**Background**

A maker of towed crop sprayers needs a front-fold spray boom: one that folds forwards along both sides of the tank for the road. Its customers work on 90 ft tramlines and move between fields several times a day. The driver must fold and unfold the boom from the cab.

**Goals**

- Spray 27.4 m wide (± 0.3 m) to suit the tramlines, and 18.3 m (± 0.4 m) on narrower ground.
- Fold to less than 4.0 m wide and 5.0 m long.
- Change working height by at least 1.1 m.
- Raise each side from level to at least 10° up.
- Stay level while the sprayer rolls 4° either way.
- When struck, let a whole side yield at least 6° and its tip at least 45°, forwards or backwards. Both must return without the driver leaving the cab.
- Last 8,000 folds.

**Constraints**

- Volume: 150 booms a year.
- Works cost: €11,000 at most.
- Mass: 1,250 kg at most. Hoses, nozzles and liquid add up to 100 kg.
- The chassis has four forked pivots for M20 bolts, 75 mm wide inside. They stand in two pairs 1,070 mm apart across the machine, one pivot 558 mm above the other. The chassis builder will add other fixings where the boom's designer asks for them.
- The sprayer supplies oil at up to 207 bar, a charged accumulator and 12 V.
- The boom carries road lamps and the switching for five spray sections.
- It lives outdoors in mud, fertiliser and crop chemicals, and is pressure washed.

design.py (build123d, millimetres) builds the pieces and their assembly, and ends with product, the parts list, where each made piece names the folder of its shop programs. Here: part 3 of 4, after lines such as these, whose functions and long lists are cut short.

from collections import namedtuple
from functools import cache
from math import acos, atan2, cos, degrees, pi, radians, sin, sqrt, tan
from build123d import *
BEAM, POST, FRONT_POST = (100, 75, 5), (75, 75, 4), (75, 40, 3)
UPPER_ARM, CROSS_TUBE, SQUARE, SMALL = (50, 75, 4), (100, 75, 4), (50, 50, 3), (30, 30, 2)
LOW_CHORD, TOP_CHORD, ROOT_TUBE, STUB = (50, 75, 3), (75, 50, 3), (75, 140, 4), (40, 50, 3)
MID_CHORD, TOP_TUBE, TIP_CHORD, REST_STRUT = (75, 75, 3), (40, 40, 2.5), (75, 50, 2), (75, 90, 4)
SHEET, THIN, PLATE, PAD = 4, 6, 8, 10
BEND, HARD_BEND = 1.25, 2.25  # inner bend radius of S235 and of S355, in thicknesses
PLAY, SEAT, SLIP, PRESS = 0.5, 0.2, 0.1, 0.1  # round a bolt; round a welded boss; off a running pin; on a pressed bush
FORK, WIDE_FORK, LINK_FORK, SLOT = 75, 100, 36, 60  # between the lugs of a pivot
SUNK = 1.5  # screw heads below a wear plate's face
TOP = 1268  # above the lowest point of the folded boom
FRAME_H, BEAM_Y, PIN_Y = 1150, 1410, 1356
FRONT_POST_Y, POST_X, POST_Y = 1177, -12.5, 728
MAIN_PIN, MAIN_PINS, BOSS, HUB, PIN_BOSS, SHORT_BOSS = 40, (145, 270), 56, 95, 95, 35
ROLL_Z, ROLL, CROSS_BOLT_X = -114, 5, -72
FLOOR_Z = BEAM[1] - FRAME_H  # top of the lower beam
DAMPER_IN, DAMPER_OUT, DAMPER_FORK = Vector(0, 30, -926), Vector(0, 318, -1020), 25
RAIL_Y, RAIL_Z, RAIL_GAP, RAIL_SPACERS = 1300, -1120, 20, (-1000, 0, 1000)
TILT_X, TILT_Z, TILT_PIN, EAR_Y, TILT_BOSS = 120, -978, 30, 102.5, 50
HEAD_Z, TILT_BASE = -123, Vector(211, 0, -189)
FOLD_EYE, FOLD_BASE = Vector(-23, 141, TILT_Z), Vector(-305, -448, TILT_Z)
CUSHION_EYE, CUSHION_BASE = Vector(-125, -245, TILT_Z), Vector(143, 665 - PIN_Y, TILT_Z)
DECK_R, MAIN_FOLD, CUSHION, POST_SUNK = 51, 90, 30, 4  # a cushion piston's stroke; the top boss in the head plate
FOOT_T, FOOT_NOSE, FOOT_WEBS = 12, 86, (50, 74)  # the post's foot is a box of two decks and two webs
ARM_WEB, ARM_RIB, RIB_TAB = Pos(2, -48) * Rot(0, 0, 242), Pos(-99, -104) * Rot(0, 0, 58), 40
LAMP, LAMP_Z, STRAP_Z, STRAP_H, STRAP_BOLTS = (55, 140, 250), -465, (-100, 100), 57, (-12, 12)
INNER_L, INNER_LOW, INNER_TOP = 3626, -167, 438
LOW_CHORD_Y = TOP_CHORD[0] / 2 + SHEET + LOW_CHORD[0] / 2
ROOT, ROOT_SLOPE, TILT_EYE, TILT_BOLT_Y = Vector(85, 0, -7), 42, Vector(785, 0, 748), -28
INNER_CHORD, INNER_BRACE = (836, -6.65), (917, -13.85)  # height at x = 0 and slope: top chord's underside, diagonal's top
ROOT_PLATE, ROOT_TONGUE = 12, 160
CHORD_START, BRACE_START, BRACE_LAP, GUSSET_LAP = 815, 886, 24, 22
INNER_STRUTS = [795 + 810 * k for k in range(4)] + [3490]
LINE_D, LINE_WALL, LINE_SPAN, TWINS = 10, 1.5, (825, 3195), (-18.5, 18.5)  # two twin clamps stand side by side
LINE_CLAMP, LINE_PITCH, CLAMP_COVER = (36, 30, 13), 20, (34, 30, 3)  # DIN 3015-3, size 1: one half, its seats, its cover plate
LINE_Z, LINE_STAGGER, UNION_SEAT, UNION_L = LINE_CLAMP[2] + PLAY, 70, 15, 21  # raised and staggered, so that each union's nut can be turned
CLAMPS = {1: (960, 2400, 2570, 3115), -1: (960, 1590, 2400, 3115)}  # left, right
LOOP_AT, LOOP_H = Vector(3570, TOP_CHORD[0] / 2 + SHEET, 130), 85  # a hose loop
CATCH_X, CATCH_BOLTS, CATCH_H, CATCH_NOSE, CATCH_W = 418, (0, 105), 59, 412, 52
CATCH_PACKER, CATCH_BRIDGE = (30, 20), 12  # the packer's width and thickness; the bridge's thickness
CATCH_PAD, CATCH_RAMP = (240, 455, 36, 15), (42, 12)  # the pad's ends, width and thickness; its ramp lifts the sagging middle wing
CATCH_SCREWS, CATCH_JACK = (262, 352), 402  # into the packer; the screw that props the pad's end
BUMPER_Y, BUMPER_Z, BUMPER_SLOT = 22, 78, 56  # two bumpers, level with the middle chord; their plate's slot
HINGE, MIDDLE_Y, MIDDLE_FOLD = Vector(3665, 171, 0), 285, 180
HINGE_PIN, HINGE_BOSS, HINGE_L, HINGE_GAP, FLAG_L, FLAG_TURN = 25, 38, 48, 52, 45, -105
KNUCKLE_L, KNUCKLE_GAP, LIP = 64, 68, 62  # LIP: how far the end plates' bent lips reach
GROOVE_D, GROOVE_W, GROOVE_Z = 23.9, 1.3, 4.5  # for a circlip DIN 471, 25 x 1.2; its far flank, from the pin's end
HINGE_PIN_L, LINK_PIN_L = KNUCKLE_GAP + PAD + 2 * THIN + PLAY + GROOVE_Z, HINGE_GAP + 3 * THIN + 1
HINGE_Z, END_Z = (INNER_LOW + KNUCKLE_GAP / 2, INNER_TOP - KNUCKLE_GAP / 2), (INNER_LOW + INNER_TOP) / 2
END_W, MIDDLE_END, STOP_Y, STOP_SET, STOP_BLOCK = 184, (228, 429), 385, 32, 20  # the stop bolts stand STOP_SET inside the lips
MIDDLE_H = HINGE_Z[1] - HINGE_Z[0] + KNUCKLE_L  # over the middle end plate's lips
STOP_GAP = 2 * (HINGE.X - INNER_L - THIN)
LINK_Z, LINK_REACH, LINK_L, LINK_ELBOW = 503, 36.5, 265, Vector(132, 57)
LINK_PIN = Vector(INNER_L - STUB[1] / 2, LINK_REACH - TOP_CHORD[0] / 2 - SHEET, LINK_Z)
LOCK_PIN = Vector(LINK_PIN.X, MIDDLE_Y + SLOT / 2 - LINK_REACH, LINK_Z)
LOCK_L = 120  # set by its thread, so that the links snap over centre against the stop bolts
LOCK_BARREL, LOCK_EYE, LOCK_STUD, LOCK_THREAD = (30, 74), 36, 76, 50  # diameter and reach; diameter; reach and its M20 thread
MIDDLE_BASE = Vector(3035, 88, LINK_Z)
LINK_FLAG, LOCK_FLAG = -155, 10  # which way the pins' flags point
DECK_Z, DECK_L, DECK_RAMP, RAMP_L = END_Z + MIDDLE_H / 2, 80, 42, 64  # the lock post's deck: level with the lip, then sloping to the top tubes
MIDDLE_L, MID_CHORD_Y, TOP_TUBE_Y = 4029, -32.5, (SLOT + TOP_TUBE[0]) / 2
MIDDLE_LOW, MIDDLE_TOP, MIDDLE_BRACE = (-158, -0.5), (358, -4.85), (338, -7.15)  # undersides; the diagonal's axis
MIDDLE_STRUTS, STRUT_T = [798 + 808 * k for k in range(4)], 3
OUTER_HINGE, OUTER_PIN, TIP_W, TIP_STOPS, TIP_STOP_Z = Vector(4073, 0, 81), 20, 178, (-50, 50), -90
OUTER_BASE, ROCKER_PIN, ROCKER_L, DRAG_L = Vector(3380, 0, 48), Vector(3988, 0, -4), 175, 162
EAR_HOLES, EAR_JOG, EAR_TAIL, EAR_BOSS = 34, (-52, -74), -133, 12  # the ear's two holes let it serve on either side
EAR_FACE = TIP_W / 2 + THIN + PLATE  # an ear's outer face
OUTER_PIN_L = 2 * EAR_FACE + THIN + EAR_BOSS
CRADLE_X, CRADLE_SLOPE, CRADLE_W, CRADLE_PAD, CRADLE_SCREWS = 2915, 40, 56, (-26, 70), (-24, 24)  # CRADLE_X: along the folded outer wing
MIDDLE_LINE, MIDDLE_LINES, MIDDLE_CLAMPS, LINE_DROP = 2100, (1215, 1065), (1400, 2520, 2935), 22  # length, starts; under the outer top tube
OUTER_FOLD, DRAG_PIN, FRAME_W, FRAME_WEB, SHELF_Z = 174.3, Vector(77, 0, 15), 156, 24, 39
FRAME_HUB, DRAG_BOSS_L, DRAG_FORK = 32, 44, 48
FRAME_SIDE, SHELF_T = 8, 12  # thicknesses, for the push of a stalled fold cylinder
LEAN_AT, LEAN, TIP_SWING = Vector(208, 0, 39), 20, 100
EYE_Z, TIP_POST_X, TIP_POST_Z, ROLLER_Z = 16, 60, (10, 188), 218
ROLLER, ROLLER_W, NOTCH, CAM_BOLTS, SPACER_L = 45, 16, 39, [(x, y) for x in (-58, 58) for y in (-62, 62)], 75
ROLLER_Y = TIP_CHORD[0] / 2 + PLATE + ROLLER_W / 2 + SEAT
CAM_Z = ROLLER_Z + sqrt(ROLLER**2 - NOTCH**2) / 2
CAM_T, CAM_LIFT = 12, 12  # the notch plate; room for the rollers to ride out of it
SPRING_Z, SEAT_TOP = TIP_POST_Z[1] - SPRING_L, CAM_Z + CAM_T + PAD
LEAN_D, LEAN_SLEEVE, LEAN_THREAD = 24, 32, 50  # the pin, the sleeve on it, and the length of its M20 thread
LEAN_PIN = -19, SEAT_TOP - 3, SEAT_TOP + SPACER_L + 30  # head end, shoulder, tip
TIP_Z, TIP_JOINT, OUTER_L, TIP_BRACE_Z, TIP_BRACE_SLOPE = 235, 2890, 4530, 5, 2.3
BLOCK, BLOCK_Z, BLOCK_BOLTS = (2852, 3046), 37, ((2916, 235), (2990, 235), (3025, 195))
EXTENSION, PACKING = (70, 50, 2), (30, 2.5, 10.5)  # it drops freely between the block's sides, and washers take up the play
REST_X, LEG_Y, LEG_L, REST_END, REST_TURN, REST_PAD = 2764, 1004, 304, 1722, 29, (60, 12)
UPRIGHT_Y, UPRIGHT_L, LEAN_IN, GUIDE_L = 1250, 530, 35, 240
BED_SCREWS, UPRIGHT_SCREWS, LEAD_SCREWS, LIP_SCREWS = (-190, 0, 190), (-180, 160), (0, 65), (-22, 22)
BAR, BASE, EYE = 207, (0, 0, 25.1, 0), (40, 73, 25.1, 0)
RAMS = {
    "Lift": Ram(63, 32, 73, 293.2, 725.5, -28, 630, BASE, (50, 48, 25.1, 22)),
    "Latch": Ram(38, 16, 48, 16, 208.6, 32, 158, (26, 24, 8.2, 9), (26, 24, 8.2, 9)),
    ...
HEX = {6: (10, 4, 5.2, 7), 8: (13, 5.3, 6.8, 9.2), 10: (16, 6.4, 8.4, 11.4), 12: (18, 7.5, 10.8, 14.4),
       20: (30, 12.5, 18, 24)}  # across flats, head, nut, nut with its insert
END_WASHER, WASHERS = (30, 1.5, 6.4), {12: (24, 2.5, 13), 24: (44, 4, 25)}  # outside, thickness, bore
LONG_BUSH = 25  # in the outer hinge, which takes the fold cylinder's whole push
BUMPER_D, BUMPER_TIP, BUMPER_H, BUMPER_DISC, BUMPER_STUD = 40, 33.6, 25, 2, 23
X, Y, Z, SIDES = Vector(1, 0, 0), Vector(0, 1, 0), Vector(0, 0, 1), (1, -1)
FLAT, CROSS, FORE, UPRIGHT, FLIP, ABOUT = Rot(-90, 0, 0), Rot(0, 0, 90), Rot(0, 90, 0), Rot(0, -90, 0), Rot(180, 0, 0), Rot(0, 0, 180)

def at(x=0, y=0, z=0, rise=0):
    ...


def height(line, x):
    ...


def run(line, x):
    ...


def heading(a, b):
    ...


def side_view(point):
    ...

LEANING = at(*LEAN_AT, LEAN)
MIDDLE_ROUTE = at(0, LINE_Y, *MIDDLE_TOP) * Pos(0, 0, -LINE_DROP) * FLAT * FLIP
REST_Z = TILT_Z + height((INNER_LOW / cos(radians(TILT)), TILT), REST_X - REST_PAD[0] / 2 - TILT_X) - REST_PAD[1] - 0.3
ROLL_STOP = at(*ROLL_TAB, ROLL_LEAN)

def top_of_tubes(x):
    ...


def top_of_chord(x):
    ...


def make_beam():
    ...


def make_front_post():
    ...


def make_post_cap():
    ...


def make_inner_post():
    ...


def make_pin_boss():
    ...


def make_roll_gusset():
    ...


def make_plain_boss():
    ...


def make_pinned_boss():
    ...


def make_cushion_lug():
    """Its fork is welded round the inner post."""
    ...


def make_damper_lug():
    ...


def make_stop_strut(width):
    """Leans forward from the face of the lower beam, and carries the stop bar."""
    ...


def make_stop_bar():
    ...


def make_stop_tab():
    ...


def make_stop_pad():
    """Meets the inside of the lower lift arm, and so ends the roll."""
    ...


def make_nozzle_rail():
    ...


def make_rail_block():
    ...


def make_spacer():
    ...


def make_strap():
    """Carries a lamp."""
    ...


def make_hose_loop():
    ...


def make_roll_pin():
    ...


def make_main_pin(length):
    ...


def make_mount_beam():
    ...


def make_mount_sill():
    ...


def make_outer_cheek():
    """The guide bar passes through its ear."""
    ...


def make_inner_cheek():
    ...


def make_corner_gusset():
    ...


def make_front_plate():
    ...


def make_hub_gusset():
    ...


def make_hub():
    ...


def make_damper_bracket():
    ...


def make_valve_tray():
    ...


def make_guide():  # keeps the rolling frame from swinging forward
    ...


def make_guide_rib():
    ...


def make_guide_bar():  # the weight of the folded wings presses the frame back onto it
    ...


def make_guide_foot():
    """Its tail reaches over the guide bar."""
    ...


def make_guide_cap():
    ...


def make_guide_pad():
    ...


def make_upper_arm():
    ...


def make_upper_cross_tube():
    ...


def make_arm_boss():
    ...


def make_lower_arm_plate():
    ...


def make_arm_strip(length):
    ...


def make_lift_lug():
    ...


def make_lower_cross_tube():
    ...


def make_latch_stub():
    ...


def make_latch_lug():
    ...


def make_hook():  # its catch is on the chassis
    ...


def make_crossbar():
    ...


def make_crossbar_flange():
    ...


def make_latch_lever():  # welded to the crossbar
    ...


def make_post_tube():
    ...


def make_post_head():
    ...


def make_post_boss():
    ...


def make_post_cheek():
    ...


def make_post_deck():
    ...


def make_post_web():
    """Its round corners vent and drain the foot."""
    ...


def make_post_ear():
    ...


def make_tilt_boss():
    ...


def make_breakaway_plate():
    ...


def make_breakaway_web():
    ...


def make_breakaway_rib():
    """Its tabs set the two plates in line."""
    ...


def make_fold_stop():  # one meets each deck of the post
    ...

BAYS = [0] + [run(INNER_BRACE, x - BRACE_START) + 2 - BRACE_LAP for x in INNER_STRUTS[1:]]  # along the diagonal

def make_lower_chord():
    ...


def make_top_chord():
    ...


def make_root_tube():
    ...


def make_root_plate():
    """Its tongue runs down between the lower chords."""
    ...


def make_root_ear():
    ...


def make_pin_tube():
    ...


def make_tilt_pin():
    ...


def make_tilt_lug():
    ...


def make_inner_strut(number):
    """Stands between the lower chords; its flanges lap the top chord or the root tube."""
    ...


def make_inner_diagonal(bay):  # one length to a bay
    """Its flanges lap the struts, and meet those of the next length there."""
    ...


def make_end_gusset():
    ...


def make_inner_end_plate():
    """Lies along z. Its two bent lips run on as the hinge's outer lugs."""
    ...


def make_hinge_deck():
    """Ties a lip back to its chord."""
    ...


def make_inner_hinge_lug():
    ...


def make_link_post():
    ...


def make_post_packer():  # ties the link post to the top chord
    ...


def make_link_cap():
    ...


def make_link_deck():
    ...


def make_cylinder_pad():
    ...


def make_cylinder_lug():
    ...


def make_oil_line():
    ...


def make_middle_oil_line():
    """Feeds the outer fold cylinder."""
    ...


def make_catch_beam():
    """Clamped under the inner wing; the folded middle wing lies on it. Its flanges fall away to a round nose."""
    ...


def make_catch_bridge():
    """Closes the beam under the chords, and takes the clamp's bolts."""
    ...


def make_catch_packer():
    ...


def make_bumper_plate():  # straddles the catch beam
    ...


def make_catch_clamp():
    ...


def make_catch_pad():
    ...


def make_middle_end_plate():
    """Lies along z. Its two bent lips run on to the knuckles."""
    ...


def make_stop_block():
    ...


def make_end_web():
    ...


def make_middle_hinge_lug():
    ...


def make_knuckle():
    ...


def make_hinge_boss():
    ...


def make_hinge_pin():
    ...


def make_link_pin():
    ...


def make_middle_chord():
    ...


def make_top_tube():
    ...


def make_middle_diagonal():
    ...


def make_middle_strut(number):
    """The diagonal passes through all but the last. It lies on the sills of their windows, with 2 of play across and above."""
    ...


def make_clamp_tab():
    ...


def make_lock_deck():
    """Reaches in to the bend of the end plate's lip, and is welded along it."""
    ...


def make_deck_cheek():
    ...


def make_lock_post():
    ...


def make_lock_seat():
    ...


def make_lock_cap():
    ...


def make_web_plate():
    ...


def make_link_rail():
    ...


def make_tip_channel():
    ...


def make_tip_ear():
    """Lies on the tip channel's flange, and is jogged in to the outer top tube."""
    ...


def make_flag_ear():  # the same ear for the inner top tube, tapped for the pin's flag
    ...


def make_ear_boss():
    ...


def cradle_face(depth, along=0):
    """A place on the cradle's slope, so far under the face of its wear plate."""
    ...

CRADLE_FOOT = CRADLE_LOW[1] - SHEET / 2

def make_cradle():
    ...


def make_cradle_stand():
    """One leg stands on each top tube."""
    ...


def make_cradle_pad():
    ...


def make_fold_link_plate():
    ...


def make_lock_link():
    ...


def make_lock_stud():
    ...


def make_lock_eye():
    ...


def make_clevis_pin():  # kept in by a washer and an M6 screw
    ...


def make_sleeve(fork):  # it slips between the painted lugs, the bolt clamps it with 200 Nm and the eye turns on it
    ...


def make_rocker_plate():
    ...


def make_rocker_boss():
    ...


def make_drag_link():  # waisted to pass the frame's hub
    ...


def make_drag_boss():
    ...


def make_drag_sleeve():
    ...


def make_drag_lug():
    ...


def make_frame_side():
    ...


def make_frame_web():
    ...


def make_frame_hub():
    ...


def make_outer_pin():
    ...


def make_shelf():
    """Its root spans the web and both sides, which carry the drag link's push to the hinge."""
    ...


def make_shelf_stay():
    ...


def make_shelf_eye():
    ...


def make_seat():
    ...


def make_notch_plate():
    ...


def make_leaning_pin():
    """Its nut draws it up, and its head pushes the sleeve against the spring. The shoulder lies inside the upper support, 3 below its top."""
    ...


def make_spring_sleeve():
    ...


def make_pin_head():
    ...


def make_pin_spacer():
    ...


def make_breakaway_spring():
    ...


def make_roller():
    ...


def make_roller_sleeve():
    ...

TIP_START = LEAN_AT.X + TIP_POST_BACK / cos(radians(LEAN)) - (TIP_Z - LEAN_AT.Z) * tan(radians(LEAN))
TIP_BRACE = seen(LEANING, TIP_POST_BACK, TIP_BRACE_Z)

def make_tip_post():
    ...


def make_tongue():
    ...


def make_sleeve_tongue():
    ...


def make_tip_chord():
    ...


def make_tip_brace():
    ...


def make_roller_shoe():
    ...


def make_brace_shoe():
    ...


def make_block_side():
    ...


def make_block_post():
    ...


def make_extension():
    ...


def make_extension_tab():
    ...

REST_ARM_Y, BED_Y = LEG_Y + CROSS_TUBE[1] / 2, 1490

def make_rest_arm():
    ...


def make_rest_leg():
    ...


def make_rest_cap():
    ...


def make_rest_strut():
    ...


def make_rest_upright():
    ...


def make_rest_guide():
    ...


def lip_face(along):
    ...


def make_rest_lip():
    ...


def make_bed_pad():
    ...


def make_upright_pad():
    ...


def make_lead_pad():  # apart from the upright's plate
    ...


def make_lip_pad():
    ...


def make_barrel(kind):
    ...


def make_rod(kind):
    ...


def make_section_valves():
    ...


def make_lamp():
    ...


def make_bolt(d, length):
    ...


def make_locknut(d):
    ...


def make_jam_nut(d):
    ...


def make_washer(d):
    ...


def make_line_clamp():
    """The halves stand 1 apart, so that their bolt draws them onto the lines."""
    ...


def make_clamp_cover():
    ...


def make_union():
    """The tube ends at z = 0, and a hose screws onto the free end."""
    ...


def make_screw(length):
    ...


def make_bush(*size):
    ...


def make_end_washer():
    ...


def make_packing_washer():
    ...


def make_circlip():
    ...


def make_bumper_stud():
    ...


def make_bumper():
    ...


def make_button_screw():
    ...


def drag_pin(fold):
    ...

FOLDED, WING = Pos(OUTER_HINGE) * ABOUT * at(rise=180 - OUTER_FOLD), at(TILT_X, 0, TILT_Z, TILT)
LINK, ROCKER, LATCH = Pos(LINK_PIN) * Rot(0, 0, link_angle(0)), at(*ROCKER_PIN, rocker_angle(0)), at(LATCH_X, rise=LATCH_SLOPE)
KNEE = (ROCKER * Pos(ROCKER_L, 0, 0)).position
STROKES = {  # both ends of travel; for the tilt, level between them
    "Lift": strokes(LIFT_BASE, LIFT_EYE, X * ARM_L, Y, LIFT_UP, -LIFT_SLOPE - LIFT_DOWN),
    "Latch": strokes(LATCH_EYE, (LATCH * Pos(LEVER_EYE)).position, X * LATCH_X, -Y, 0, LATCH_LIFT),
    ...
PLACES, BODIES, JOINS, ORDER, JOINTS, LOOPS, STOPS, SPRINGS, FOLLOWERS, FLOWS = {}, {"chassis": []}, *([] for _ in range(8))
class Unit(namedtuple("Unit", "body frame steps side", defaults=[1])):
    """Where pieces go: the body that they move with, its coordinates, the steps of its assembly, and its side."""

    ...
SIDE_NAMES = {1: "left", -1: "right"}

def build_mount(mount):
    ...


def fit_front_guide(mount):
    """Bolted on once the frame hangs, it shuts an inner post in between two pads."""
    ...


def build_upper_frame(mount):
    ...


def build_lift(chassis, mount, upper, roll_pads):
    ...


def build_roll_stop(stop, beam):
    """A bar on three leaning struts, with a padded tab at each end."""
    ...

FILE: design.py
def build_centre_frame(mount):
    frame = mount.new("centre frame")
    top = frame.put(make_beam(), at(0, -BEAM_Y, -BEAM[1] / 2) * CROSS)
    posts = [u.weld(make_inner_post(), at(POST_X, POST_Y, FLOOR_Z, 90), -Z, top) for u in frame.both()]
    low = frame.weld(make_beam(), at(0, -BEAM_Y, FLOOR_Z - BEAM[1] / 2) * CROSS, -Z, *posts)
    for u, post in zip(frame.both(), posts):
        front = u.weld(make_front_post(), at((BEAM[0] + FRONT_POST[1]) / 2, FRONT_POST_Y, -FRAME_H, 90), X, top, low)
        u.weld(make_post_cap(), at(0, FRONT_POST_Y, SHEET / 2) * FLAT, Z, top, front)
        for z, beam in ((-BEAM[1] / 2, top), (FLOOR_Z - BEAM[1] / 2, low)):
            u.weld(make_pin_boss(), at(0, PIN_Y, z), Z, beam, travel=PIN_BOSS)
        for s in SIDES:
            u.weld(make_cushion_lug(), at(z=TILT_Z + s * (FORK + PLATE) / 2) * FLAT, X, post)
            u.weld(make_damper_lug(), at(s * (DAMPER_FORK + THIN) / 2, DAMPER_OUT.Y, FLOOR_Z) * CROSS, Z, low)
        u.weld(make_hose_loop(), at(POST_X - POST[1] / 2, POST_Y, -490) * UPRIGHT * CROSS, -X, post)
        u.weld(make_hose_loop(), at(0, 1090, -BEAM[1]) * FLIP, -Z, top)
    for s, boss in zip(SIDES, (make_plain_boss(), make_pinned_boss())):
        gusset = frame.weld(make_roll_gusset(), at(s * (BEAM[0] + PLATE) / 2, 0, ROLL_Z) * CROSS, X * s, top)
        frame.weld(boss, at(s * (BEAM[0] + SHORT_BOSS) / 2, 0, ROLL_Z) * FORE, X * s, gusset)
    blocks = [frame.weld(make_rail_block(), at(-(BEAM[0] + RAIL_GAP) / 2, y, RAIL_Z) * CROSS, -X, low) for y in RAIL_SPACERS]
    frame.weld(make_nozzle_rail(), at(-(BEAM[0] + TOP_TUBE[0]) / 2 - RAIL_GAP, -RAIL_Y, RAIL_Z) * CROSS, -X, *blocks)
    roll_pads = build_roll_stop(frame.local(ROLL_STOP), low)

    mount.fit(frame, [Z * 70, X * 1400])
    frame = frame.within(mount)
    frame.put(make_roll_pin(), at(z=ROLL_Z) * FORE, -X, travel=180)
    frame.bolt(10, 70, at(CROSS_BOLT_X, 0, ROLL_Z + BOSS / 2), BOSS)
    for u, hanger in zip(frame.both(), mount.both()):
        barrel = hanger.cylinder("Damper", DAMPER_IN, u, DAMPER_OUT, X)
        u.fit(barrel, [Y * 45, Z * -25, X * -200], turn={"at": u.point(DAMPER_IN), "axis": X * u.side, "angle": 18})
        for v, pin, way in ((hanger, DAMPER_IN, Vector(300, 0, 300)), (u, DAMPER_OUT, X * 400)):
            v.bolt(12, 55, Pos(pin - X * (DAMPER_FORK / 2 + THIN)) * UPRIGHT, DAMPER_FORK + 2 * THIN, nut_way=[way])
        fit_front_guide(hanger)
    mount.hinge(frame, Z * ROLL_Z, X, "roll", range=[-ROLL, ROLL], after=off_rest(*SIDE_NAMES.values()))
    return frame, roll_pads

def build_post(frame, name):
    """The hinge post and the breakaway arm, on the main pins."""
    frame = frame.local(Pos(0, PIN_Y, 0))
    post, arm = frame.new(f"{name} post"), frame.new(f"{name} arm")
    level = [TILT_Z + s * (WIDE_FORK + FOOT_T) / 2 for s in SIDES]
    top_deck = post.put(make_post_deck(), at(z=level[0]) * FLAT)
    post.weld(make_plain_boss(), at(z=TILT_Z + (WIDE_FORK + SHORT_BOSS) / 2), Z, top_deck)
    shaft = post.weld(make_post_tube(), at(z=level[0] + FOOT_T / 2, rise=90), Z, top_deck)
    head = post.weld(make_post_head(), at(z=HEAD_Z - PLATE / 2) * FLAT, Z, shaft)
    walls = [post.weld(make_post_web(), at(x, 0, TILT_Z) * CROSS, -Z, top_deck) for x in FOOT_WEBS]
    sole = post.weld(make_post_deck(), at(z=level[1]) * FLAT, -Z, *walls)
    seats = [(MAIN_PIN, at(z=HEAD_Z + SHORT_BOSS - POST_SUNK), head), (MAIN_PIN, at(z=TILT_Z - WIDE_FORK / 2 - SHORT_BOSS) * FLIP, sole)]
    seats = [(d, place, post.weld(make_post_boss(), place * Pos(0, 0, -SHORT_BOSS / 2), None, to)) for d, place, to in seats]
    for s, turn in zip(SIDES, (FLIP, Rot())):
        post.weld(make_post_cheek(), at(y=s * (FORK + PLATE) / 2), Y * s, shaft, head)
        ear = post.weld(make_post_ear(), at(0, s * (EAR_Y + PAD / 2), TILT_Z), X, top_deck, sole, *walls)
        boss = post.weld(make_tilt_boss(), at(TILT_X, s * (EAR_Y + TILT_BOSS / 2), TILT_Z) * FLAT, Y * s, ear)
        seats.append((TILT_PIN, at(TILT_X, s * EAR_Y, TILT_Z) * FLAT * turn, boss))
    for z in STRAP_Z:
        post.weld(make_strap(), at(0, POST[0] / 2, LAMP_Z + z) * FLAT, Y, shaft)
    for seat in seats:
        post.bush(*seat)
    post.put(make_lamp(), at(0, POST[0] / 2 + STRAP_H + LAMP[1] / 2, LAMP_Z) * CROSS, Y)
    for x in STRAP_BOLTS:
        for z in STRAP_Z:
            post.bolt(6, 16, at(x, POST[0] / 2 + STRAP_H - SHEET, LAMP_Z + z) * FLAT * FLIP)

    low = arm.put(make_breakaway_plate(), at(z=TILT_Z - (FORK + PLATE) / 2) * FLAT)
    webs = [arm.weld(part, at(z=TILT_Z) * place, Z, low) for part, place in ((make_breakaway_web(), ARM_WEB), (make_breakaway_rib(), ARM_RIB))]
    high = arm.weld(make_breakaway_plate(), at(z=TILT_Z + (FORK + PLATE) / 2) * FLAT, Z, *webs)
    stops = [arm.weld(make_fold_stop(), at(z=TILT_Z + s * (FORK / 2 + PLATE + 6)) * FLAT, Z * s, to) for s, to in zip(SIDES, (high, low))]
    arm.bushes(MAIN_PIN, at(z=TILT_Z), HUB, arm.weld(make_hub(), at(z=TILT_Z), Z, low, high, travel=HUB))

    cushion = frame.cushion(arm, off_rest(name))
    frame.sleeve(cushion, Pos(CUSHION_BASE))
    arm.sleeve(cushion, Pos(CUSHION_EYE))
    frame.fit(cushion, X)
    frame.pivot_bolt(Pos(CUSHION_BASE))
    frame.fit(post, Y)
    frame.fit(arm, -X, 500)
    for length, beam in zip(MAIN_PINS, (at(z=-BEAM[1] / 2), at(z=FLOOR_Z - BEAM[1] / 2) * FLIP)):
        frame.put(make_main_pin(length), beam * Pos(0, 0, (PIN_BOSS - length) / 2), travel=length + 10)
        frame.bolt(10, 70, beam * Pos(BOSS / 2, 0, 0) * FORE, BOSS, nut_way=[X * -30, Y * 200])
    post, arm = post.within(frame), arm.within(frame)
    arm.pivot_bolt(Pos(CUSHION_EYE))
    fold = arm.cylinder("Fold", FOLD_BASE, post, FOLD_EYE, -Z, RAISED | {f"{name} middle": AJAR})
    arm.sleeve(fold, Pos(FOLD_BASE))
    post.sleeve(fold, Pos(FOLD_EYE), WIDE_FORK)
    frame.fit(fold, Vector(-2, 1, 0))
    arm.pivot_bolt(Pos(FOLD_BASE))
    post.pivot_bolt(Pos(FOLD_EYE), WIDE_FORK, FOOT_T)
    frame.hinge(arm, Z * TILT_Z, Z)
    arm.hinge(post, Z * TILT_Z, Z)
    for deck, stop in zip((top_deck, sole), stops):
        STOPS.append({"joint": f"{name} fold", "at": STROKES["Fold"][1], "between": [deck, stop]})
    return post


def fit_oil_lines(route, part, starts, clamps, way=Z, travel=60):
    """Two lines along x in twin clamps, with a union on each end."""
    length, places, lines = part.bounding_box().size.X, [at(x) * CROSS for x in clamps], []
    for place in places:
        route.put(make_line_clamp(), place * FLIP, Z)
    for s, start in zip(SIDES, starts):
        line = route.local(Pos(start, s * LINE_PITCH / 2, 0))
        lines.append(line.put(part, Pos(), way, travel=travel))
        for x, turn in ((0, UPRIGHT), (length, FORE)):
            line.put(make_union(), Pos(x, 0, 0) * turn, to=lines[-1:], join="crimp", travel=20)
    for place in places:
        route.put(make_line_clamp(), place, to=lines, join="clamp")
        route.put(make_clamp_cover(), place * Pos(0, 0, LINE_Z))
        route.bolt(6, 35, place * Pos(0, 0, LINE_Z + CLAMP_COVER[2]))
    FLOWS.append({"of": "hydraulic oil", "bar": BAR, "in": line.point(X * (1 - UNION_L)), "out": line.point(X * (length + UNION_L - 1)), "bore": 6})


def build_inner_wing(post, name):
    wing = post.new(f"{name} inner wing", WING)
    top_line, root = at(CHORD_START, 0, height(INNER_CHORD, CHORD_START) + run(INNER_CHORD, TOP_CHORD[1] / 2), INNER_CHORD[1]), at(*ROOT, ROOT_SLOPE)
    slope, strut_at = at(BRACE_START, 0, height(INNER_BRACE, BRACE_START), INNER_BRACE[1]) * FORE, [at(x, 0, INNER_LOW) * ABOUT for x in INNER_STRUTS]
    diagonals, struts = [], []
    for k, bay in enumerate((1, 2, 2, 4)):
        diagonals.append(wing.weld(make_inner_diagonal(bay), slope * Pos(0, 0, BAYS[k]), None, *diagonals[-1:], *struts[-1:]))
        struts.append(wing.weld(make_inner_strut(k + 2), strut_at[k + 1], X, diagonals[-1]))
    top = wing.weld(make_top_chord(), top_line, Z, *struts)
    root_tube = wing.weld(make_root_tube(), root, -X, top, diagonals[0], travel=200)
    struts.append(wing.weld(make_inner_strut(1), strut_at[0], -Z, root_tube))
    root_plate = wing.weld(make_root_plate(), root * Pos(-ROOT_PLATE / 2, 0, 0) * CROSS, -X, root_tube)
    gussets = [wing.weld(make_end_gusset(), at(y=s * (TOP_CHORD[0] + SHEET) / 2), X, top) for s in SIDES]
    chords = [wing.weld(make_lower_chord(), at(0, s * LOW_CHORD_Y, INNER_LOW + LOW_CHORD[1] / 2), Y * s, gusset, root_plate, *struts) for s, gusset in zip(SIDES, gussets)]
    wing.weld(make_hose_loop(), Pos(LOOP_AT) * FLAT, Y, gussets[0])
    ear_y = LOW_CHORD_Y + LOW_CHORD[0] / 2 - PLATE / 2 - 2 * LOW_CHORD[2]
    ears = [wing.weld(make_root_ear(), at(y=s * ear_y), Y * s, chord, root_plate) for s, chord in zip(SIDES, chords)]
    wing.weld(make_pin_tube(), FLAT, Y, *ears, travel=2 * EAR_Y)
    for s in SIDES:
        wing.weld(make_tilt_lug(), at(y=s * (FORK + PLATE) / 2), Y * s, root_tube, top)
    end = wing.weld(make_inner_end_plate(), at(INNER_L, 0, END_Z) * FLAT, X, top, *chords, *gussets)
    for s, z in zip(SIDES, HINGE_Z):
        wing.weld(make_inner_hinge_lug(), Pos(HINGE + Z * (z + s * (KNUCKLE_GAP + PAD) / 2)) * FLAT, X, end)
    for s, chord in zip(SIDES, (gussets[0], chords[0])):
        wing.weld(make_hinge_deck(), at(z=END_Z + s * (INNER_TOP - INNER_LOW + THIN) / 2) * FLAT, Z * s, end, chord)
    packer = wing.weld(make_post_packer(), at(y=-(TOP_CHORD[0] + SHEET) / 2), -Y, top)
    stub = wing.weld(make_link_post(), Pos(LINK_PIN + Vector(0, -LINK_REACH - STUB[0] / 2, HINGE_GAP / 2)) * FORE, -Y, end, gussets[1], packer)
    wing.weld(make_link_deck(), Pos(LINK_PIN - Z * (HINGE_GAP + THIN) / 2) * FLAT, Z, stub)
    wing.weld(make_link_cap(), Pos(LINK_PIN + Z * (HINGE_GAP + THIN) / 2) * FLAT, Z, stub)
    pad = wing.weld(make_cylinder_pad(), at(MIDDLE_BASE.X, (TOP_CHORD[0] + PLATE) / 2, LINK_Z), Y, top)
    for s in SIDES:
        wing.weld(make_cylinder_lug(), Pos(MIDDLE_BASE + Z * s * (FORK + PLATE) / 2) * FLAT, Y, pad)

    starts, clamps = [LINE_SPAN[0] - CHORD_START + x for x in (LINE_STAGGER, 0)], [run(INNER_CHORD, x - CHORD_START) for x in CLAMPS[wing.side]]
    for y in TWINS:
        fit_oil_lines(wing.local(top_line * Pos(0, y, TOP_CHORD[1] / 2 + LINE_Z)), make_oil_line(), starts, clamps)

    catch, floor = wing.new(wing.body, at(CATCH_X, 0, INNER_LOW - CATCH_H) * CROSS), Pos(0, 0, SHEET + CATCH_PACKER[1])
    beam = catch.put(make_catch_beam(), FORE * ABOUT)
    catch.weld(make_catch_bridge(), at(z=CATCH_H - CATCH_BRIDGE / 2) * FLAT, Z, beam)
    catch.weld(make_catch_packer(), at(z=SHEET), Z, beam)
    stop = catch.local(at(MIDDLE_Y - MID_CHORD_Y - MID_CHORD[0] / 2 - BUMPER_H, SEAT))
    stop.weld(make_bumper_plate(), at(-PLATE / 2) * CROSS, Z, beam)
    catch.pad(make_catch_pad(), floor, CATCH_SCREWS, CATCH_PAD[3], 30)
    catch.put(make_locknut(6), floor * Pos(CATCH_JACK, 0, 0) * FLIP, X)
    catch.put(make_screw(45), floor * Pos(CATCH_JACK, 0, CATCH_PAD[3] - SUNK), travel=47)
    for s in SIDES:
        place = at(0, s * BUMPER_Y, BUMPER_Z) * UPRIGHT
        stop.step([bumper := stop.enter(make_bumper(), place), stop.enter(make_bumper_stud(), place)], X, 30)
        stop.put(make_locknut(8), place * Pos(0, 0, PLATE), travel=20)
    wing.fit(catch, -Z)
    wing.put(make_catch_clamp(), at(CATCH_X, 0, INNER_LOW + LOW_CHORD[1]) * CROSS * FORE * ABOUT, Z)
    for y in CATCH_BOLTS:
        wing.bolt(10, 100, at(CATCH_X, y, INNER_LOW + LOW_CHORD[1] + SHEET))

    barrel = post.cylinder("Tilt", TILT_BASE, wing, TILT_EYE, -Y, off_rest(name), FLIP if post.side < 0 else Rot())
    post.sleeve(barrel, Pos(TILT_BASE) * FLAT)
    wing.sleeve(barrel, Pos(TILT_EYE) * FLAT)
    post.fit(barrel, X)
    post.pivot_bolt(Pos(TILT_BASE) * FLAT)
    post.fit(wing, X)
    wing = wing.within(post)
    wing.put(make_tilt_pin(), FLAT, travel=320)
    wing.bolt(10, 65, Pos(0, TILT_BOLT_Y, TILT_BOSS / 2), TILT_BOSS, [Z * 60, Y * 400])
    wing.pivot_bolt(Pos(TILT_EYE) * FLAT)
    post.hinge(wing, WING.position, -Y)
    return wing, bumper


def stop_bolt(unit, place, length, reach):
    """A bolt with its jam nut, on a face at this place; its head stands so far out."""
    own = unit.new(unit.body, place)
    bolt = own.put(make_bolt(20, length), Pos(0, 0, reach - HEX[20][1]))
    own.put(make_jam_nut(20), Pos(), -Z)
    unit.fit(own, place.z_axis.direction, 40)
    return bolt

def build_middle_wing(inner, bumper, name):
    wing = inner.new(f"{name} middle wing")
    truss = wing.local(at(INNER_L, MIDDLE_Y) * ABOUT)
    chord = truss.put(make_middle_chord(), at(0, MID_CHORD_Y, top_of_chord(0) - run(MIDDLE_LOW, MID_CHORD[1] / 2), MIDDLE_LOW[1]))
    struts = [truss.weld(make_middle_strut(k + 1), at(x, MID_CHORD_Y), Z, chord) for k, x in enumerate(MIDDLE_STRUTS)]
    slope = at(0, MID_CHORD_Y, *MIDDLE_BRACE)
    diagonal = truss.weld(make_middle_diagonal(), slope, -slope.x_axis.direction, *struts, travel=MIDDLE_STRUTS[-1])
    end = wing.weld(make_middle_end_plate(), at(INNER_L, 0, END_Z) * FLAT, X, chord, diagonal)
    webs = [truss.weld(make_web_plate(), at(y=-(SLOT + THIN) / 2), Z, chord)]
    tubes = [at(0, s * TOP_TUBE_Y, top_of_tubes(0) - run(MIDDLE_TOP, TOP_TUBE[1] / 2), MIDDLE_TOP[1]) for s in (-1, 1)]
    outer_tube = truss.weld(make_top_tube(), tubes[0], Z, end, *struts, *webs)
    spacers = [truss.weld(make_spacer(), tubes[0] * Pos(run(MIDDLE_TOP, x) - TOP_TUBE[0] / 2 + 8, TOP_TUBE[0] / 2, 0) * CROSS, Z, outer_tube) for x in MIDDLE_STRUTS]
    inner_tube = truss.weld(make_top_tube(), tubes[1], Y, end, *spacers)
    webs.append(truss.weld(make_link_rail(), at(y=(SLOT + THIN) / 2), -Z, inner_tube))
    tip = truss.weld(make_tip_channel(), at(MIDDLE_L), X, chord, outer_tube, inner_tube, *webs)
    ear = truss.weld(make_tip_ear(), Pos(OUTER_HINGE - Z * EAR_HOLES) * FLAT * FLIP, -Y, tip, outer_tube)
    truss.weld(make_ear_boss(), Pos(OUTER_HINGE - Y * (EAR_FACE + EAR_BOSS / 2)) * FLAT, -Y, ear)
    truss.weld(make_flag_ear(), Pos(OUTER_HINGE - Z * EAR_HOLES) * FLAT, Y, tip, inner_tube)
    truss.weld(make_end_web(), at(y=TOP_TUBE_Y), Y, end, inner_tube)
    cradle = truss.local(FOLDED * at(CRADLE_X, 0, BLOCK_Z) * CROSS)
    cradle.weld(make_cradle(), Pos(), Z, cradle.weld(make_cradle_stand(), at(z=CRADLE_FOOT) * CROSS * FORE, Z, outer_tube, inner_tube))
    for x in MIDDLE_CLAMPS:
        truss.local(MIDDLE_ROUTE).weld(make_clamp_tab(), at(x, 0, -LINE_Z - PLATE / 2) * FLAT, Z, outer_tube)
    cheeks = [truss.weld(make_deck_cheek(), at(y=s * (SLOT / 2 + TOP_TUBE[0] + THIN / 2)), Y * s, to) for s, to in zip(SIDES, (inner_tube, outer_tube))]
    deck = truss.weld(make_lock_deck(), at(), Z, end, *cheeks)
    stub = wing.weld(make_lock_post(), Pos(LOCK_PIN + Vector(0, LINK_REACH + STUB[0] / 2, DECK_Z - LINK_Z)) * UPRIGHT, Z, deck)
    wing.weld(make_lock_seat(), Pos(LOCK_PIN + Z * (DECK_Z - LINK_Z - HINGE_GAP / 2) / 2), Z, deck)
    wing.weld(make_lock_cap(), Pos(LOCK_PIN + Z * (HINGE_GAP + THIN) / 2) * FLAT, Z, stub)
    knuckles, stops = [], [at(INNER_L + THIN, STOP_Y, END_Z) * turn * Pos(0, 0, STOP_SET + THIN - MIDDLE_H / 2) for turn in (Rot(), FLIP)]
    for s, z, place in zip(SIDES, HINGE_Z, stops):
        lug = wing.weld(make_middle_hinge_lug(), Pos(HINGE + Z * (z + s * (KNUCKLE_L - PLATE) / 2)) * FLAT, X, end)
        knuckles.append(wing.weld(make_knuckle(), Pos(HINGE + Z * z), -Y, end, lug))
        wing.weld(make_stop_block(), place * at(STOP_BLOCK / 2) * CROSS, X, end)
    for z, knuckle, place in zip(HINGE_Z, knuckles, stops):
        wing.bushes(HINGE_PIN, Pos(HINGE + Z * z), KNUCKLE_L, knuckle)
        stop_bolt(wing, place * at(STOP_BLOCK) * FORE, 50, STOP_GAP - STOP_BLOCK)
    for turn in (ABOUT, Rot()):
        cradle_pad = cradle.pad(make_cradle_pad(), turn * cradle_face(PAD, sum(CRADLE_PAD) / 2), CRADLE_SCREWS)
    for y in TIP_STOPS:
        tip_stop = stop_bolt(truss, at(MIDDLE_L + THIN, y, TIP_STOP_Z) * FORE, 80, OUTER_HINGE.X + FRAME_WEB - MIDDLE_L - THIN)
        truss.put(make_jam_nut(20), at(MIDDLE_L, y, TIP_STOP_Z) * UPRIGHT, travel=26)
    fit_oil_lines(truss.local(MIDDLE_ROUTE), make_middle_oil_line(), MIDDLE_LINES, MIDDLE_CLAMPS, X, MIDDLE_L)
    inner.fit(wing, Y)
    wing, truss = wing.within(inner), truss.within(inner)
    for z, turn in zip(HINGE_Z, (Rot(), FLIP)):  # both pins go in through the lugs, and take a circlip beyond the lips
        flag = Pos(HINGE + Z * z) * Rot(0, 0, FLAG_TURN) * turn * Pos(0, 0, KNUCKLE_GAP / 2 + PAD)
        pin = inner.flag_pin(make_hinge_pin(), HINGE_PIN, HINGE_PIN_L, flag)
        inner.put(make_circlip(), flag * Pos(0, 0, THIN - HINGE_PIN_L + GROOVE_Z) * FLIP, to=[pin], join="snap", travel=10)

    knee = (LINK * Pos(LINK_L, 0, 0)).position
    link, lock = inner.new(f"{name} fold link", LINK), wing.new(f"{name} lock link", Pos(LOCK_PIN) * Rot(0, 0, heading(LOCK_PIN, knee)))
    boss = link.put(make_hinge_boss(), Pos())
    for s in SIDES:
        link.weld(make_fold_link_plate(), at(z=s * (HINGE_L - THIN) / 2) * FLAT, Z * s, boss)
    link.bushes(HINGE_PIN, Pos(), HINGE_L, boss)
    boss = lock.put(make_hinge_boss(), Pos())
    lock.weld(make_lock_link(), Pos(), X, boss)
    lock.bushes(HINGE_PIN, Pos(), HINGE_L, boss)
    eye = lock.new(lock.body, Pos(LOCK_L, 0, 0) * ABOUT)
    eye.weld(make_lock_stud(), Pos(), X, eye.put(make_lock_eye(), Pos()))
    eye.put(make_jam_nut(20), Pos(LOCK_L - LOCK_BARREL[1], 0, 0) * CROSS * FLAT, X, travel=45)
    lock.fit(eye, X, 40)
    link.sleeve(lock, Pos(LINK_L, 0, 0), LINK_FORK)
    link.fit(lock, X)
    link.pivot_bolt(Pos(LINK_L, 0, 0), LINK_FORK, THIN)
    barrel = inner.cylinder("Middle", MIDDLE_BASE, link, LINK_ELBOW, -Z, RAISED | {f"{name} fold": HALF_OUT})
    piston = JOINTS[-1]["holds_by"]  # past centre the links press the wing onto its stop bolts, and the piston ends their travel
    inner.sleeve(barrel, Pos(MIDDLE_BASE))
    link.fit(barrel, Y)
    link.clevis_pin(Pos(LINK_ELBOW))
    inner.fit(link, X, 800)
    inner.pivot_bolt(Pos(MIDDLE_BASE))
    for u, pin, turn in ((inner, LINK_PIN, LINK_FLAG), (wing, LOCK_PIN, LOCK_FLAG)):
        u.flag_pin(make_link_pin(), HINGE_PIN, LINK_PIN_L, Pos(pin + Z * (HINGE_GAP / 2 + THIN)) * Rot(0, 0, turn))
    inner.hinge(wing, HINGE, -Z)
    inner.hinge(link, LINK_PIN, Z)
    wing.hinge(lock, LOCK_PIN, Z)
    link.loop(lock, X * LINK_L, Z)
    STOPS.append({"joint": f"{name} middle", "at": STROKES["Middle"][1], "between": piston})
    STOPS.append({"joint": f"{name} middle", "at": 0, "between": [bumper, chord]})
    return truss, tip_stop, cradle_pad


def build_outer_wing(truss, tip_stop, cradle_pad, name):
    frame, wing = truss.new(f"{name} breakaway frame", FOLDED), truss.new(f"{name} outer wing", FOLDED)
    lean, root = frame.local(LEANING), wing.local(LEANING)
    web = frame.put(make_frame_web(), at(FRAME_WEB + THIN / 2) * CROSS)
    sides = [frame.weld(make_frame_side(), at(y=s * (FRAME_W + FRAME_SIDE) / 2), Y * s, web) for s in SIDES]
    shelf = frame.weld(make_shelf(), at(z=SHELF_Z + SHELF_T / 2) * FLAT, X, web, *sides)
    stay = frame.weld(make_shelf_stay(), at(), Y, web, shelf)
    lean.weld(make_shelf_eye(), at(z=EYE_Z + PLATE / 2) * FLAT, X, shelf, stay)
    lean.weld(make_seat(), at(z=SEAT_TOP - PAD / 2) * FLAT, X, web)
    for s in SIDES:
        frame.weld(make_drag_lug(), at(y=s * (DRAG_FORK + PLATE) / 2), -Z, shelf)
    frame.bushes(OUTER_PIN, FLAT, TIP_W - 4, frame.weld(make_frame_hub(), FLAT, Y, *sides, travel=TIP_W), LONG_BUSH)
    notches = lean.put(make_notch_plate(), at(z=CAM_Z + CAM_T / 2) * FLAT, X, travel=200)
    for x, y in CAM_BOLTS:
        lean.bolt(10, 35, Pos(x, y, CAM_Z) * FLIP, CAM_T + PAD)

    post = root.put(make_tip_post(), at(TIP_POST_X + TOP_CHORD[1] / 2, 0, TIP_POST_Z[0], 90))
    tongues = [root.weld(part, at(z=z + s * PLATE / 2) * FLAT, Z * s, post) for part, s, z in zip((make_sleeve_tongue(), make_tongue()), (-1, 1), TIP_POST_Z)]
    chord = wing.weld(make_tip_chord(), at(TIP_START, 0, TIP_Z), X, post)
    brace = wing.weld(make_tip_brace(), at(TIP_BRACE[0], 0, TIP_BRACE[1], TIP_BRACE_SLOPE), X, post)
    blocks = []
    for s in SIDES:
        root.weld(make_roller_shoe(), at(y=s * (TIP_CHORD[0] + PLATE) / 2), Y * s, post, chord, tongues[1])
        root.weld(make_brace_shoe(), at(y=s * (TIP_CHORD[0] + SHEET) / 2), Y * s, post, brace, tongues[0])
        blocks.append(wing.weld(make_block_side(), at(y=s * (TIP_CHORD[0] + SHEET) / 2), Y * s, chord, brace))
    wing.weld(make_block_post(), at(BLOCK[1] - FRONT_POST[1] / 2, 0, BLOCK_Z + 10, 90), X, *blocks)
    extension = wing.new(wing.body)
    x, z = BLOCK_BOLTS[2]
    extension.weld(make_extension_tab(), at(x, SEAT - TIP_CHORD[0] / 2, z) * CROSS, -Z, extension.put(make_extension(), at(TIP_JOINT + 2, 0, TIP_Z)))
    wing.fit(extension, Z)
    for x, z in BLOCK_BOLTS[:2]:
        for turn in (FLAT, FLAT * FLIP):
            wing.put(make_packing_washer(), at(x, 0, z) * turn * Pos(0, 0, EXTENSION[0] / 2), Z)
    for x, z in BLOCK_BOLTS:
        wing.bolt(10, 100, at(x, TIP_CHORD[0] / 2 + SHEET, z) * FLAT, TIP_CHORD[0] + 2 * SHEET)
    for s, turn in zip(SIDES, (Rot(), FLIP)):
        axle = root.local(at(0, s * ROLLER_Y, ROLLER_Z) * FLAT * turn)
        axle.put(make_roller_sleeve(), Pos())
        wheel = axle.put(make_roller(), Pos())
        axle.put(make_washer(12), end := Pos(0, 0, ROLLER_W / 2 + SEAT))
        axle.bolt(12, 45, end * Pos(0, 0, WASHERS[12][1]), WASHERS[12][1] + ROLLER_W + 2 * SEAT + PLATE)
    lean.fit(wing, [Z * -19, X * 300])
    spring = lean.put(make_breakaway_spring(), at(z=SPRING_Z), [Z * -20, Y * 80])
    lean.put(make_washer(LEAN_D), at(z=SPRING_Z - WASHERS[LEAN_D][1]), Y)
    pin = lean.new(lean.body)
    pin.weld(make_pin_head(), at(z=LEAN_PIN[0] + THIN / 2) * FLAT, -Z, pin.put(make_leaning_pin(), Pos()))
    pin.put(make_spring_sleeve(), at(z=(LEAN_PIN[0] + THIN + SPRING_Z - WASHERS[LEAN_D][1]) / 2), travel=380)
    lean.fit(pin, -Z, 380)
    lean.put(make_pin_spacer(), at(z=SEAT_TOP + SPACER_L / 2), travel=110)
    lean.put(make_locknut(20), at(z=SEAT_TOP + SPACER_L))

    rocker = truss.new(f"{name} rocker", ROCKER)
    drag = truss.new(f"{name} drag link", at(*KNEE, heading(side_view(KNEE), drag_pin(0))))
    boss = rocker.put(make_rocker_boss(), FLAT)
    for s in SIDES:
        rocker.weld(make_rocker_plate(), at(y=s * (HINGE_L - THIN) / 2), Y * s, boss)
    rocker.bushes(25, FLAT, SLOT - 4, boss)
    truss.sleeve(rocker, Pos(ROCKER_PIN) * FLAT, SLOT)
    barrel = truss.cylinder("Outer", OUTER_BASE, rocker, X * ROCKER_L, Y, {})
    truss.sleeve(barrel, Pos(OUTER_BASE) * FLAT, SLOT)
    rocker.fit(barrel, X)
    far_end = Pos(DRAG_L, 0, 0) * FLAT
    drag.bushes(OUTER_PIN, far_end, DRAG_BOSS_L, drag.weld(make_drag_boss(), far_end, Y, drag.put(make_drag_link(), Pos())))
    frame.within(drag).put(make_drag_sleeve(), Pos(DRAG_PIN) * FLAT)
    drag.within(rocker).fit(drag, X, 60)
    rocker.clevis_pin(Pos(ROCKER_L, 0, 0) * FLAT)
    truss.fit(rocker, Z)
    for point in (OUTER_BASE, ROCKER_PIN):
        truss.pivot_bolt(Pos(point) * FLAT * FLIP, SLOT, THIN, nut_way=[Z * -400])
    truss.fit(frame, Z)
    truss.flag_pin(make_outer_pin(), OUTER_PIN, OUTER_PIN_L, Pos(OUTER_HINGE + Y * EAR_FACE) * FLAT * CROSS)
    frame.within(truss).bolt(12, 80, Pos(DRAG_PIN + Y * (DRAG_FORK / 2 + PLATE)) * FLAT, DRAG_FORK + 2 * PLATE, nut_way=[Y * -120, Z * 500])

    truss.hinge(frame, OUTER_HINGE, Y)
    truss.hinge(rocker, ROCKER_PIN, Y)
    rocker.hinge(drag, X * ROCKER_L, Y)
    frame.loop(drag, DRAG_PIN, Y)
    lean.hinge(wing, Z * EYE_Z, Z, f"{name} tip", type="turn-slide", range={"turn": [-TIP_SWING, TIP_SWING], "slide": [-CAM_LIFT, CAM_LIFT]}, after={f"{name} outer": STROKES["Outer"][1]})
    FOLLOWERS.append({"joint": f"{name} tip.slide", "between": [wheel, notches], "toward": truss.side})
    SPRINGS.append({"copy": spring, "from": [frame.body, lean.point(Z * SPRING_Z)], "to": [wing.body, lean.point(Z * TIP_POST_Z[1])]})
    STOPS.append({"joint": f"{name} outer", "at": STROKES["Outer"][1], "between": [web, tip_stop]})
    STOPS.append({"joint": f"{name} outer", "at": 0, "between": [blocks[0], cradle_pad]})

def build_rest(chassis):
    rest = chassis.new(chassis.body, at(REST_X, 0, REST_Z) * CROSS)  # x points outboard
    arm = rest.put(make_rest_arm(), at(REST_ARM_Y, 0, -POST[1] / 2))
    leg = rest.weld(make_rest_leg(), at(LEG_Y, 0, 4 - LEG_L, 90), -X, arm)
    rest.weld(make_rest_cap(), at(LEG_Y, 0, 4 + THIN / 2) * CROSS * FLAT, Z, leg)
    strut = rest.weld(make_rest_strut(), at(LEG_Y - CROSS_TUBE[1] / 2, 0, 48 - LEG_L) * Rot(0, 0, 180 + REST_TURN) * FLAT, -X, leg)
    knee = at(UPRIGHT_Y, 0, UPRIGHT_L) * ABOUT
    lean = knee * Pos((BEND + 1.5) * SHEET, 0, 0) * at(rise=-LEAN_IN) * Pos(-(BEND + 1.5) * SHEET, 0, 0)
    upright = rest.weld(make_rest_upright(), knee, Z, arm)
    rest.weld(make_rest_guide(), lean, Z, upright)
    rest.weld(make_rest_lip(), at(REST_END), X, arm)
    bed = rest.pad(make_bed_pad(), at(BED_Y), BED_SCREWS, REST_PAD[1])
    rest.pad(make_upright_pad(), knee * Pos(0, 0, 8 - UPRIGHT_L / 2) * UPRIGHT, UPRIGHT_SCREWS)
    rest.pad(make_lead_pad(), lean * Pos(0, 0, GUIDE_L / 2) * UPRIGHT, LEAD_SCREWS)
    rest.pad(make_lip_pad(), at(REST_END) * lip_face(42) * CROSS, LIP_SCREWS)
    chassis.fit(rest, [Z * -80, Y * -250, Z * -800])
    return strut


def copies(part):
    return [place * part for place in PLACES[part.label]]


def pull(kind):
    """Newtons, on the rod's side of the piston."""
    return round(BAR / 10 * pi / 4 * (RAMS[kind].bore ** 2 - RAMS[kind].rod ** 2))


def both(joint, value):
    return {f"{name} {joint}": value for name in SIDE_NAMES.values()}


def run_out(*kinds):
    return {f"{name} {kind.lower()}": STROKES[kind][1] for name in SIDE_NAMES.values() for kind in kinds}


def off_rest(*names):
    """These wings are swung out far enough to pass their rests."""
    return {f"{name} fold": round(STROKES["Fold"][1] / 4) for name in names}


RAISED = {"left lift": STROKES["Lift"][0]}
HALF_OUT, AJAR = round(STROKES["Fold"][1] / 2), round(STROKES["Middle"][1] / 4)  # the main wings swing out first; the middle wings, ajar, let them finish
SEATED = {f"{name} cushion {way}": 0 for name in SIDE_NAMES.values() for way in ("push", "pull")}  # oil holds these pistons home

if __name__ == "__main__":
    chassis = Unit("chassis", Pos(0, 0, TOP), ORDER)
    mount = chassis.new("mount", steps=ORDER)
    build_mount(mount)
    upper_frame = build_upper_frame(mount)
    centre_frame, roll_pads = build_centre_frame(mount)
    sleeves = build_lift(chassis, mount, upper_frame, roll_pads)  # clamped between the lugs of the chassis
    for half in centre_frame.both():
        side = SIDE_NAMES[half.side]
        build_outer_wing(*build_middle_wing(*build_inner_wing(build_post(half, side), side), side), side)
    struts = [build_rest(half) for half in chassis.both()]

    assembly = Compound(children=[
        *copies(make_mount_beam()),  # Mount beam
        *copies(make_outer_cheek()),  # Outer cheek
        *copies(make_inner_cheek()),  # Inner cheek
        *copies(make_corner_gusset()),  # Corner gusset
        *copies(make_mount_sill()),  # Mount sill
        *copies(make_front_plate()),  # Front plate
        *copies(make_hub_gusset()),  # Hub gusset
        *copies(make_hub()),  # Hub
        *copies(make_damper_bracket()),  # Damper bracket
        *copies(make_valve_tray()),  # Valve tray
        *copies(make_strap()),  # Strap
        *copies(make_hose_loop()),  # Hose loop
        *copies(make_bush(40)),  # Bush 40
        *copies(make_section_valves()),  # Section valves
        *copies(make_bolt(8, 12)),  # Bolt 8x12
        *copies(make_guide()),  # Guide
        *copies(make_guide_rib()),  # Guide rib
        *copies(make_guide_pad()),  # Guide pad
        *copies(make_screw(16)),  # Screw 16
        *copies(make_locknut(10)),  # Locknut 10
        *copies(make_upper_cross_tube()),  # Upper cross tube
        *copies(make_upper_arm()),  # Upper arm
        *copies(make_arm_boss()),  # Arm boss
        *copies(make_bush(25)),  # Bush 25
        *copies(make_sleeve(75)),  # Sleeve 75
        *copies(make_bolt(20, 120)),  # Bolt 20x120
        *copies(make_locknut(20)),  # Locknut 20
        *copies(make_lower_cross_tube()),  # Lower cross tube
        *copies(make_latch_lug()),  # Latch lug
        *copies(make_lower_arm_plate()),  # Lower arm plate
        *copies(make_lift_lug()),  # Lift lug
        *copies(make_arm_strip(900)),  # Arm strip 900
        *copies(make_arm_strip(1220)),  # Arm strip 1220
        *copies(make_latch_stub()),  # Latch stub
        *copies(make_crossbar()),  # Crossbar
        *copies(make_latch_lever()),  # Latch lever
        *copies(make_crossbar_flange()),  # Crossbar flange
        *copies(make_hook()),  # Hook
        *copies(make_bolt(12, 35)),  # Bolt 12x35
        *copies(make_locknut(12)),  # Locknut 12
        *copies(make_barrel("Latch")),  # Latch barrel
        *copies(make_rod("Latch")),  # Latch rod
        *copies(make_bolt(8, 35)),  # Bolt 8x35
        *copies(make_locknut(8)),  # Locknut 8
        *copies(make_barrel("Lift")),  # Lift barrel
        *copies(make_rod("Lift")),  # Lift rod
        *copies(make_clevis_pin()),  # Clevis pin
        *copies(make_end_washer()),  # End washer
        *copies(make_button_screw()),  # Button screw
        *copies(make_beam()),  # Beam
        *copies(make_inner_post()),  # Inner post
        *copies(make_front_post()),  # Front post
        *copies(make_post_cap()),  # Post cap
        *copies(make_pin_boss()),  # Pin boss
        *copies(make_cushion_lug()),  # Cushion lug
        *copies(make_damper_lug()),  # Damper lug
        *copies(make_stop_strut(30)),  # Stop strut 30
        *copies(make_stop_strut(150)),  # Stop strut 150
        *copies(make_stop_bar()),  # Stop bar
        *copies(make_stop_tab()),  # Stop tab
        *copies(make_stop_pad()),  # Stop pad
        *copies(make_screw(30)),  # Screw 30
        *copies(make_locknut(6)),  # Locknut 6
        *copies(make_roll_gusset()),  # Roll gusset
        *copies(make_plain_boss()),  # Plain boss
        *copies(make_pinned_boss()),  # Pinned boss
        *copies(make_spacer()),  # Spacer
        *copies(make_nozzle_rail()),  # Nozzle rail
        *copies(make_rail_block()),  # Rail block
        *copies(make_roll_pin()),  # Roll pin
        *copies(make_bolt(10, 70)),  # Bolt 10x70
        *copies(make_barrel("Damper")),  # Damper barrel
        *copies(make_rod("Damper")),  # Damper rod
        *copies(make_bolt(12, 55)),  # Bolt 12x55
        *copies(make_guide_bar()),  # Guide bar
        *copies(make_guide_cap()),  # Guide cap
        *copies(make_guide_foot()),  # Guide foot
        *copies(make_post_deck()),  # Post deck
        *copies(make_post_tube()),  # Post tube
        *copies(make_post_head()),  # Post head
        *copies(make_post_web()),  # Post web
        *copies(make_post_boss()),  # Post boss
        *copies(make_post_cheek()),  # Post cheek
        *copies(make_post_ear()),  # Post ear
        *copies(make_tilt_boss()),  # Tilt boss
        *copies(make_bush(30)),  # Bush 30
        *copies(make_lamp()),  # Lamp
        *copies(make_bolt(6, 16)),  # Bolt 6x16
        *copies(make_breakaway_plate()),  # Breakaway plate
        *copies(make_breakaway_web()),  # Breakaway web
        *copies(make_breakaway_rib()),  # Breakaway rib
        *copies(make_fold_stop()),  # Fold stop
        *copies(make_barrel("Cushion")),  # Cushion barrel
        *copies(make_rod("Cushion")),  # Cushion rod
        *copies(make_main_pin(145)),  # Main pin 145
        *copies(make_main_pin(270)),  # Main pin 270
        *copies(make_barrel("Fold")),  # Fold barrel
        *copies(make_rod("Fold")),  # Fold rod
        *copies(make_sleeve(100)),  # Sleeve 100
        *copies(make_bolt(20, 150)),  # Bolt 20x150
        *copies(make_inner_diagonal(1)),  # Inner diagonal 1
        *copies(make_inner_strut(2)),  # Inner strut 2
        *copies(make_inner_diagonal(2)),  # Inner diagonal 2
        *copies(make_inner_strut(3)),  # Inner strut 3
        *copies(make_inner_strut(4)),  # Inner strut 4
        *copies(make_inner_diagonal(4)),  # Inner diagonal 4
        *copies(make_inner_strut(5)),  # Inner strut 5
        *copies(make_top_chord()),  # Top chord
        *copies(make_root_tube()),  # Root tube
        *copies(make_inner_strut(1)),  # Inner strut 1
        *copies(make_end_gusset()),  # End gusset
        *copies(make_lower_chord()),  # Lower chord
        *copies(make_root_plate()),  # Root plate
        *copies(make_root_ear()),  # Root ear
        *copies(make_pin_tube()),  # Pin tube
        *copies(make_tilt_lug()),  # Tilt lug
        *copies(make_inner_end_plate()),  # Inner end plate
        *copies(make_hinge_deck()),  # Hinge deck
        *copies(make_inner_hinge_lug()),  # Inner hinge lug

        *copies(make_link_post()),  # Link post
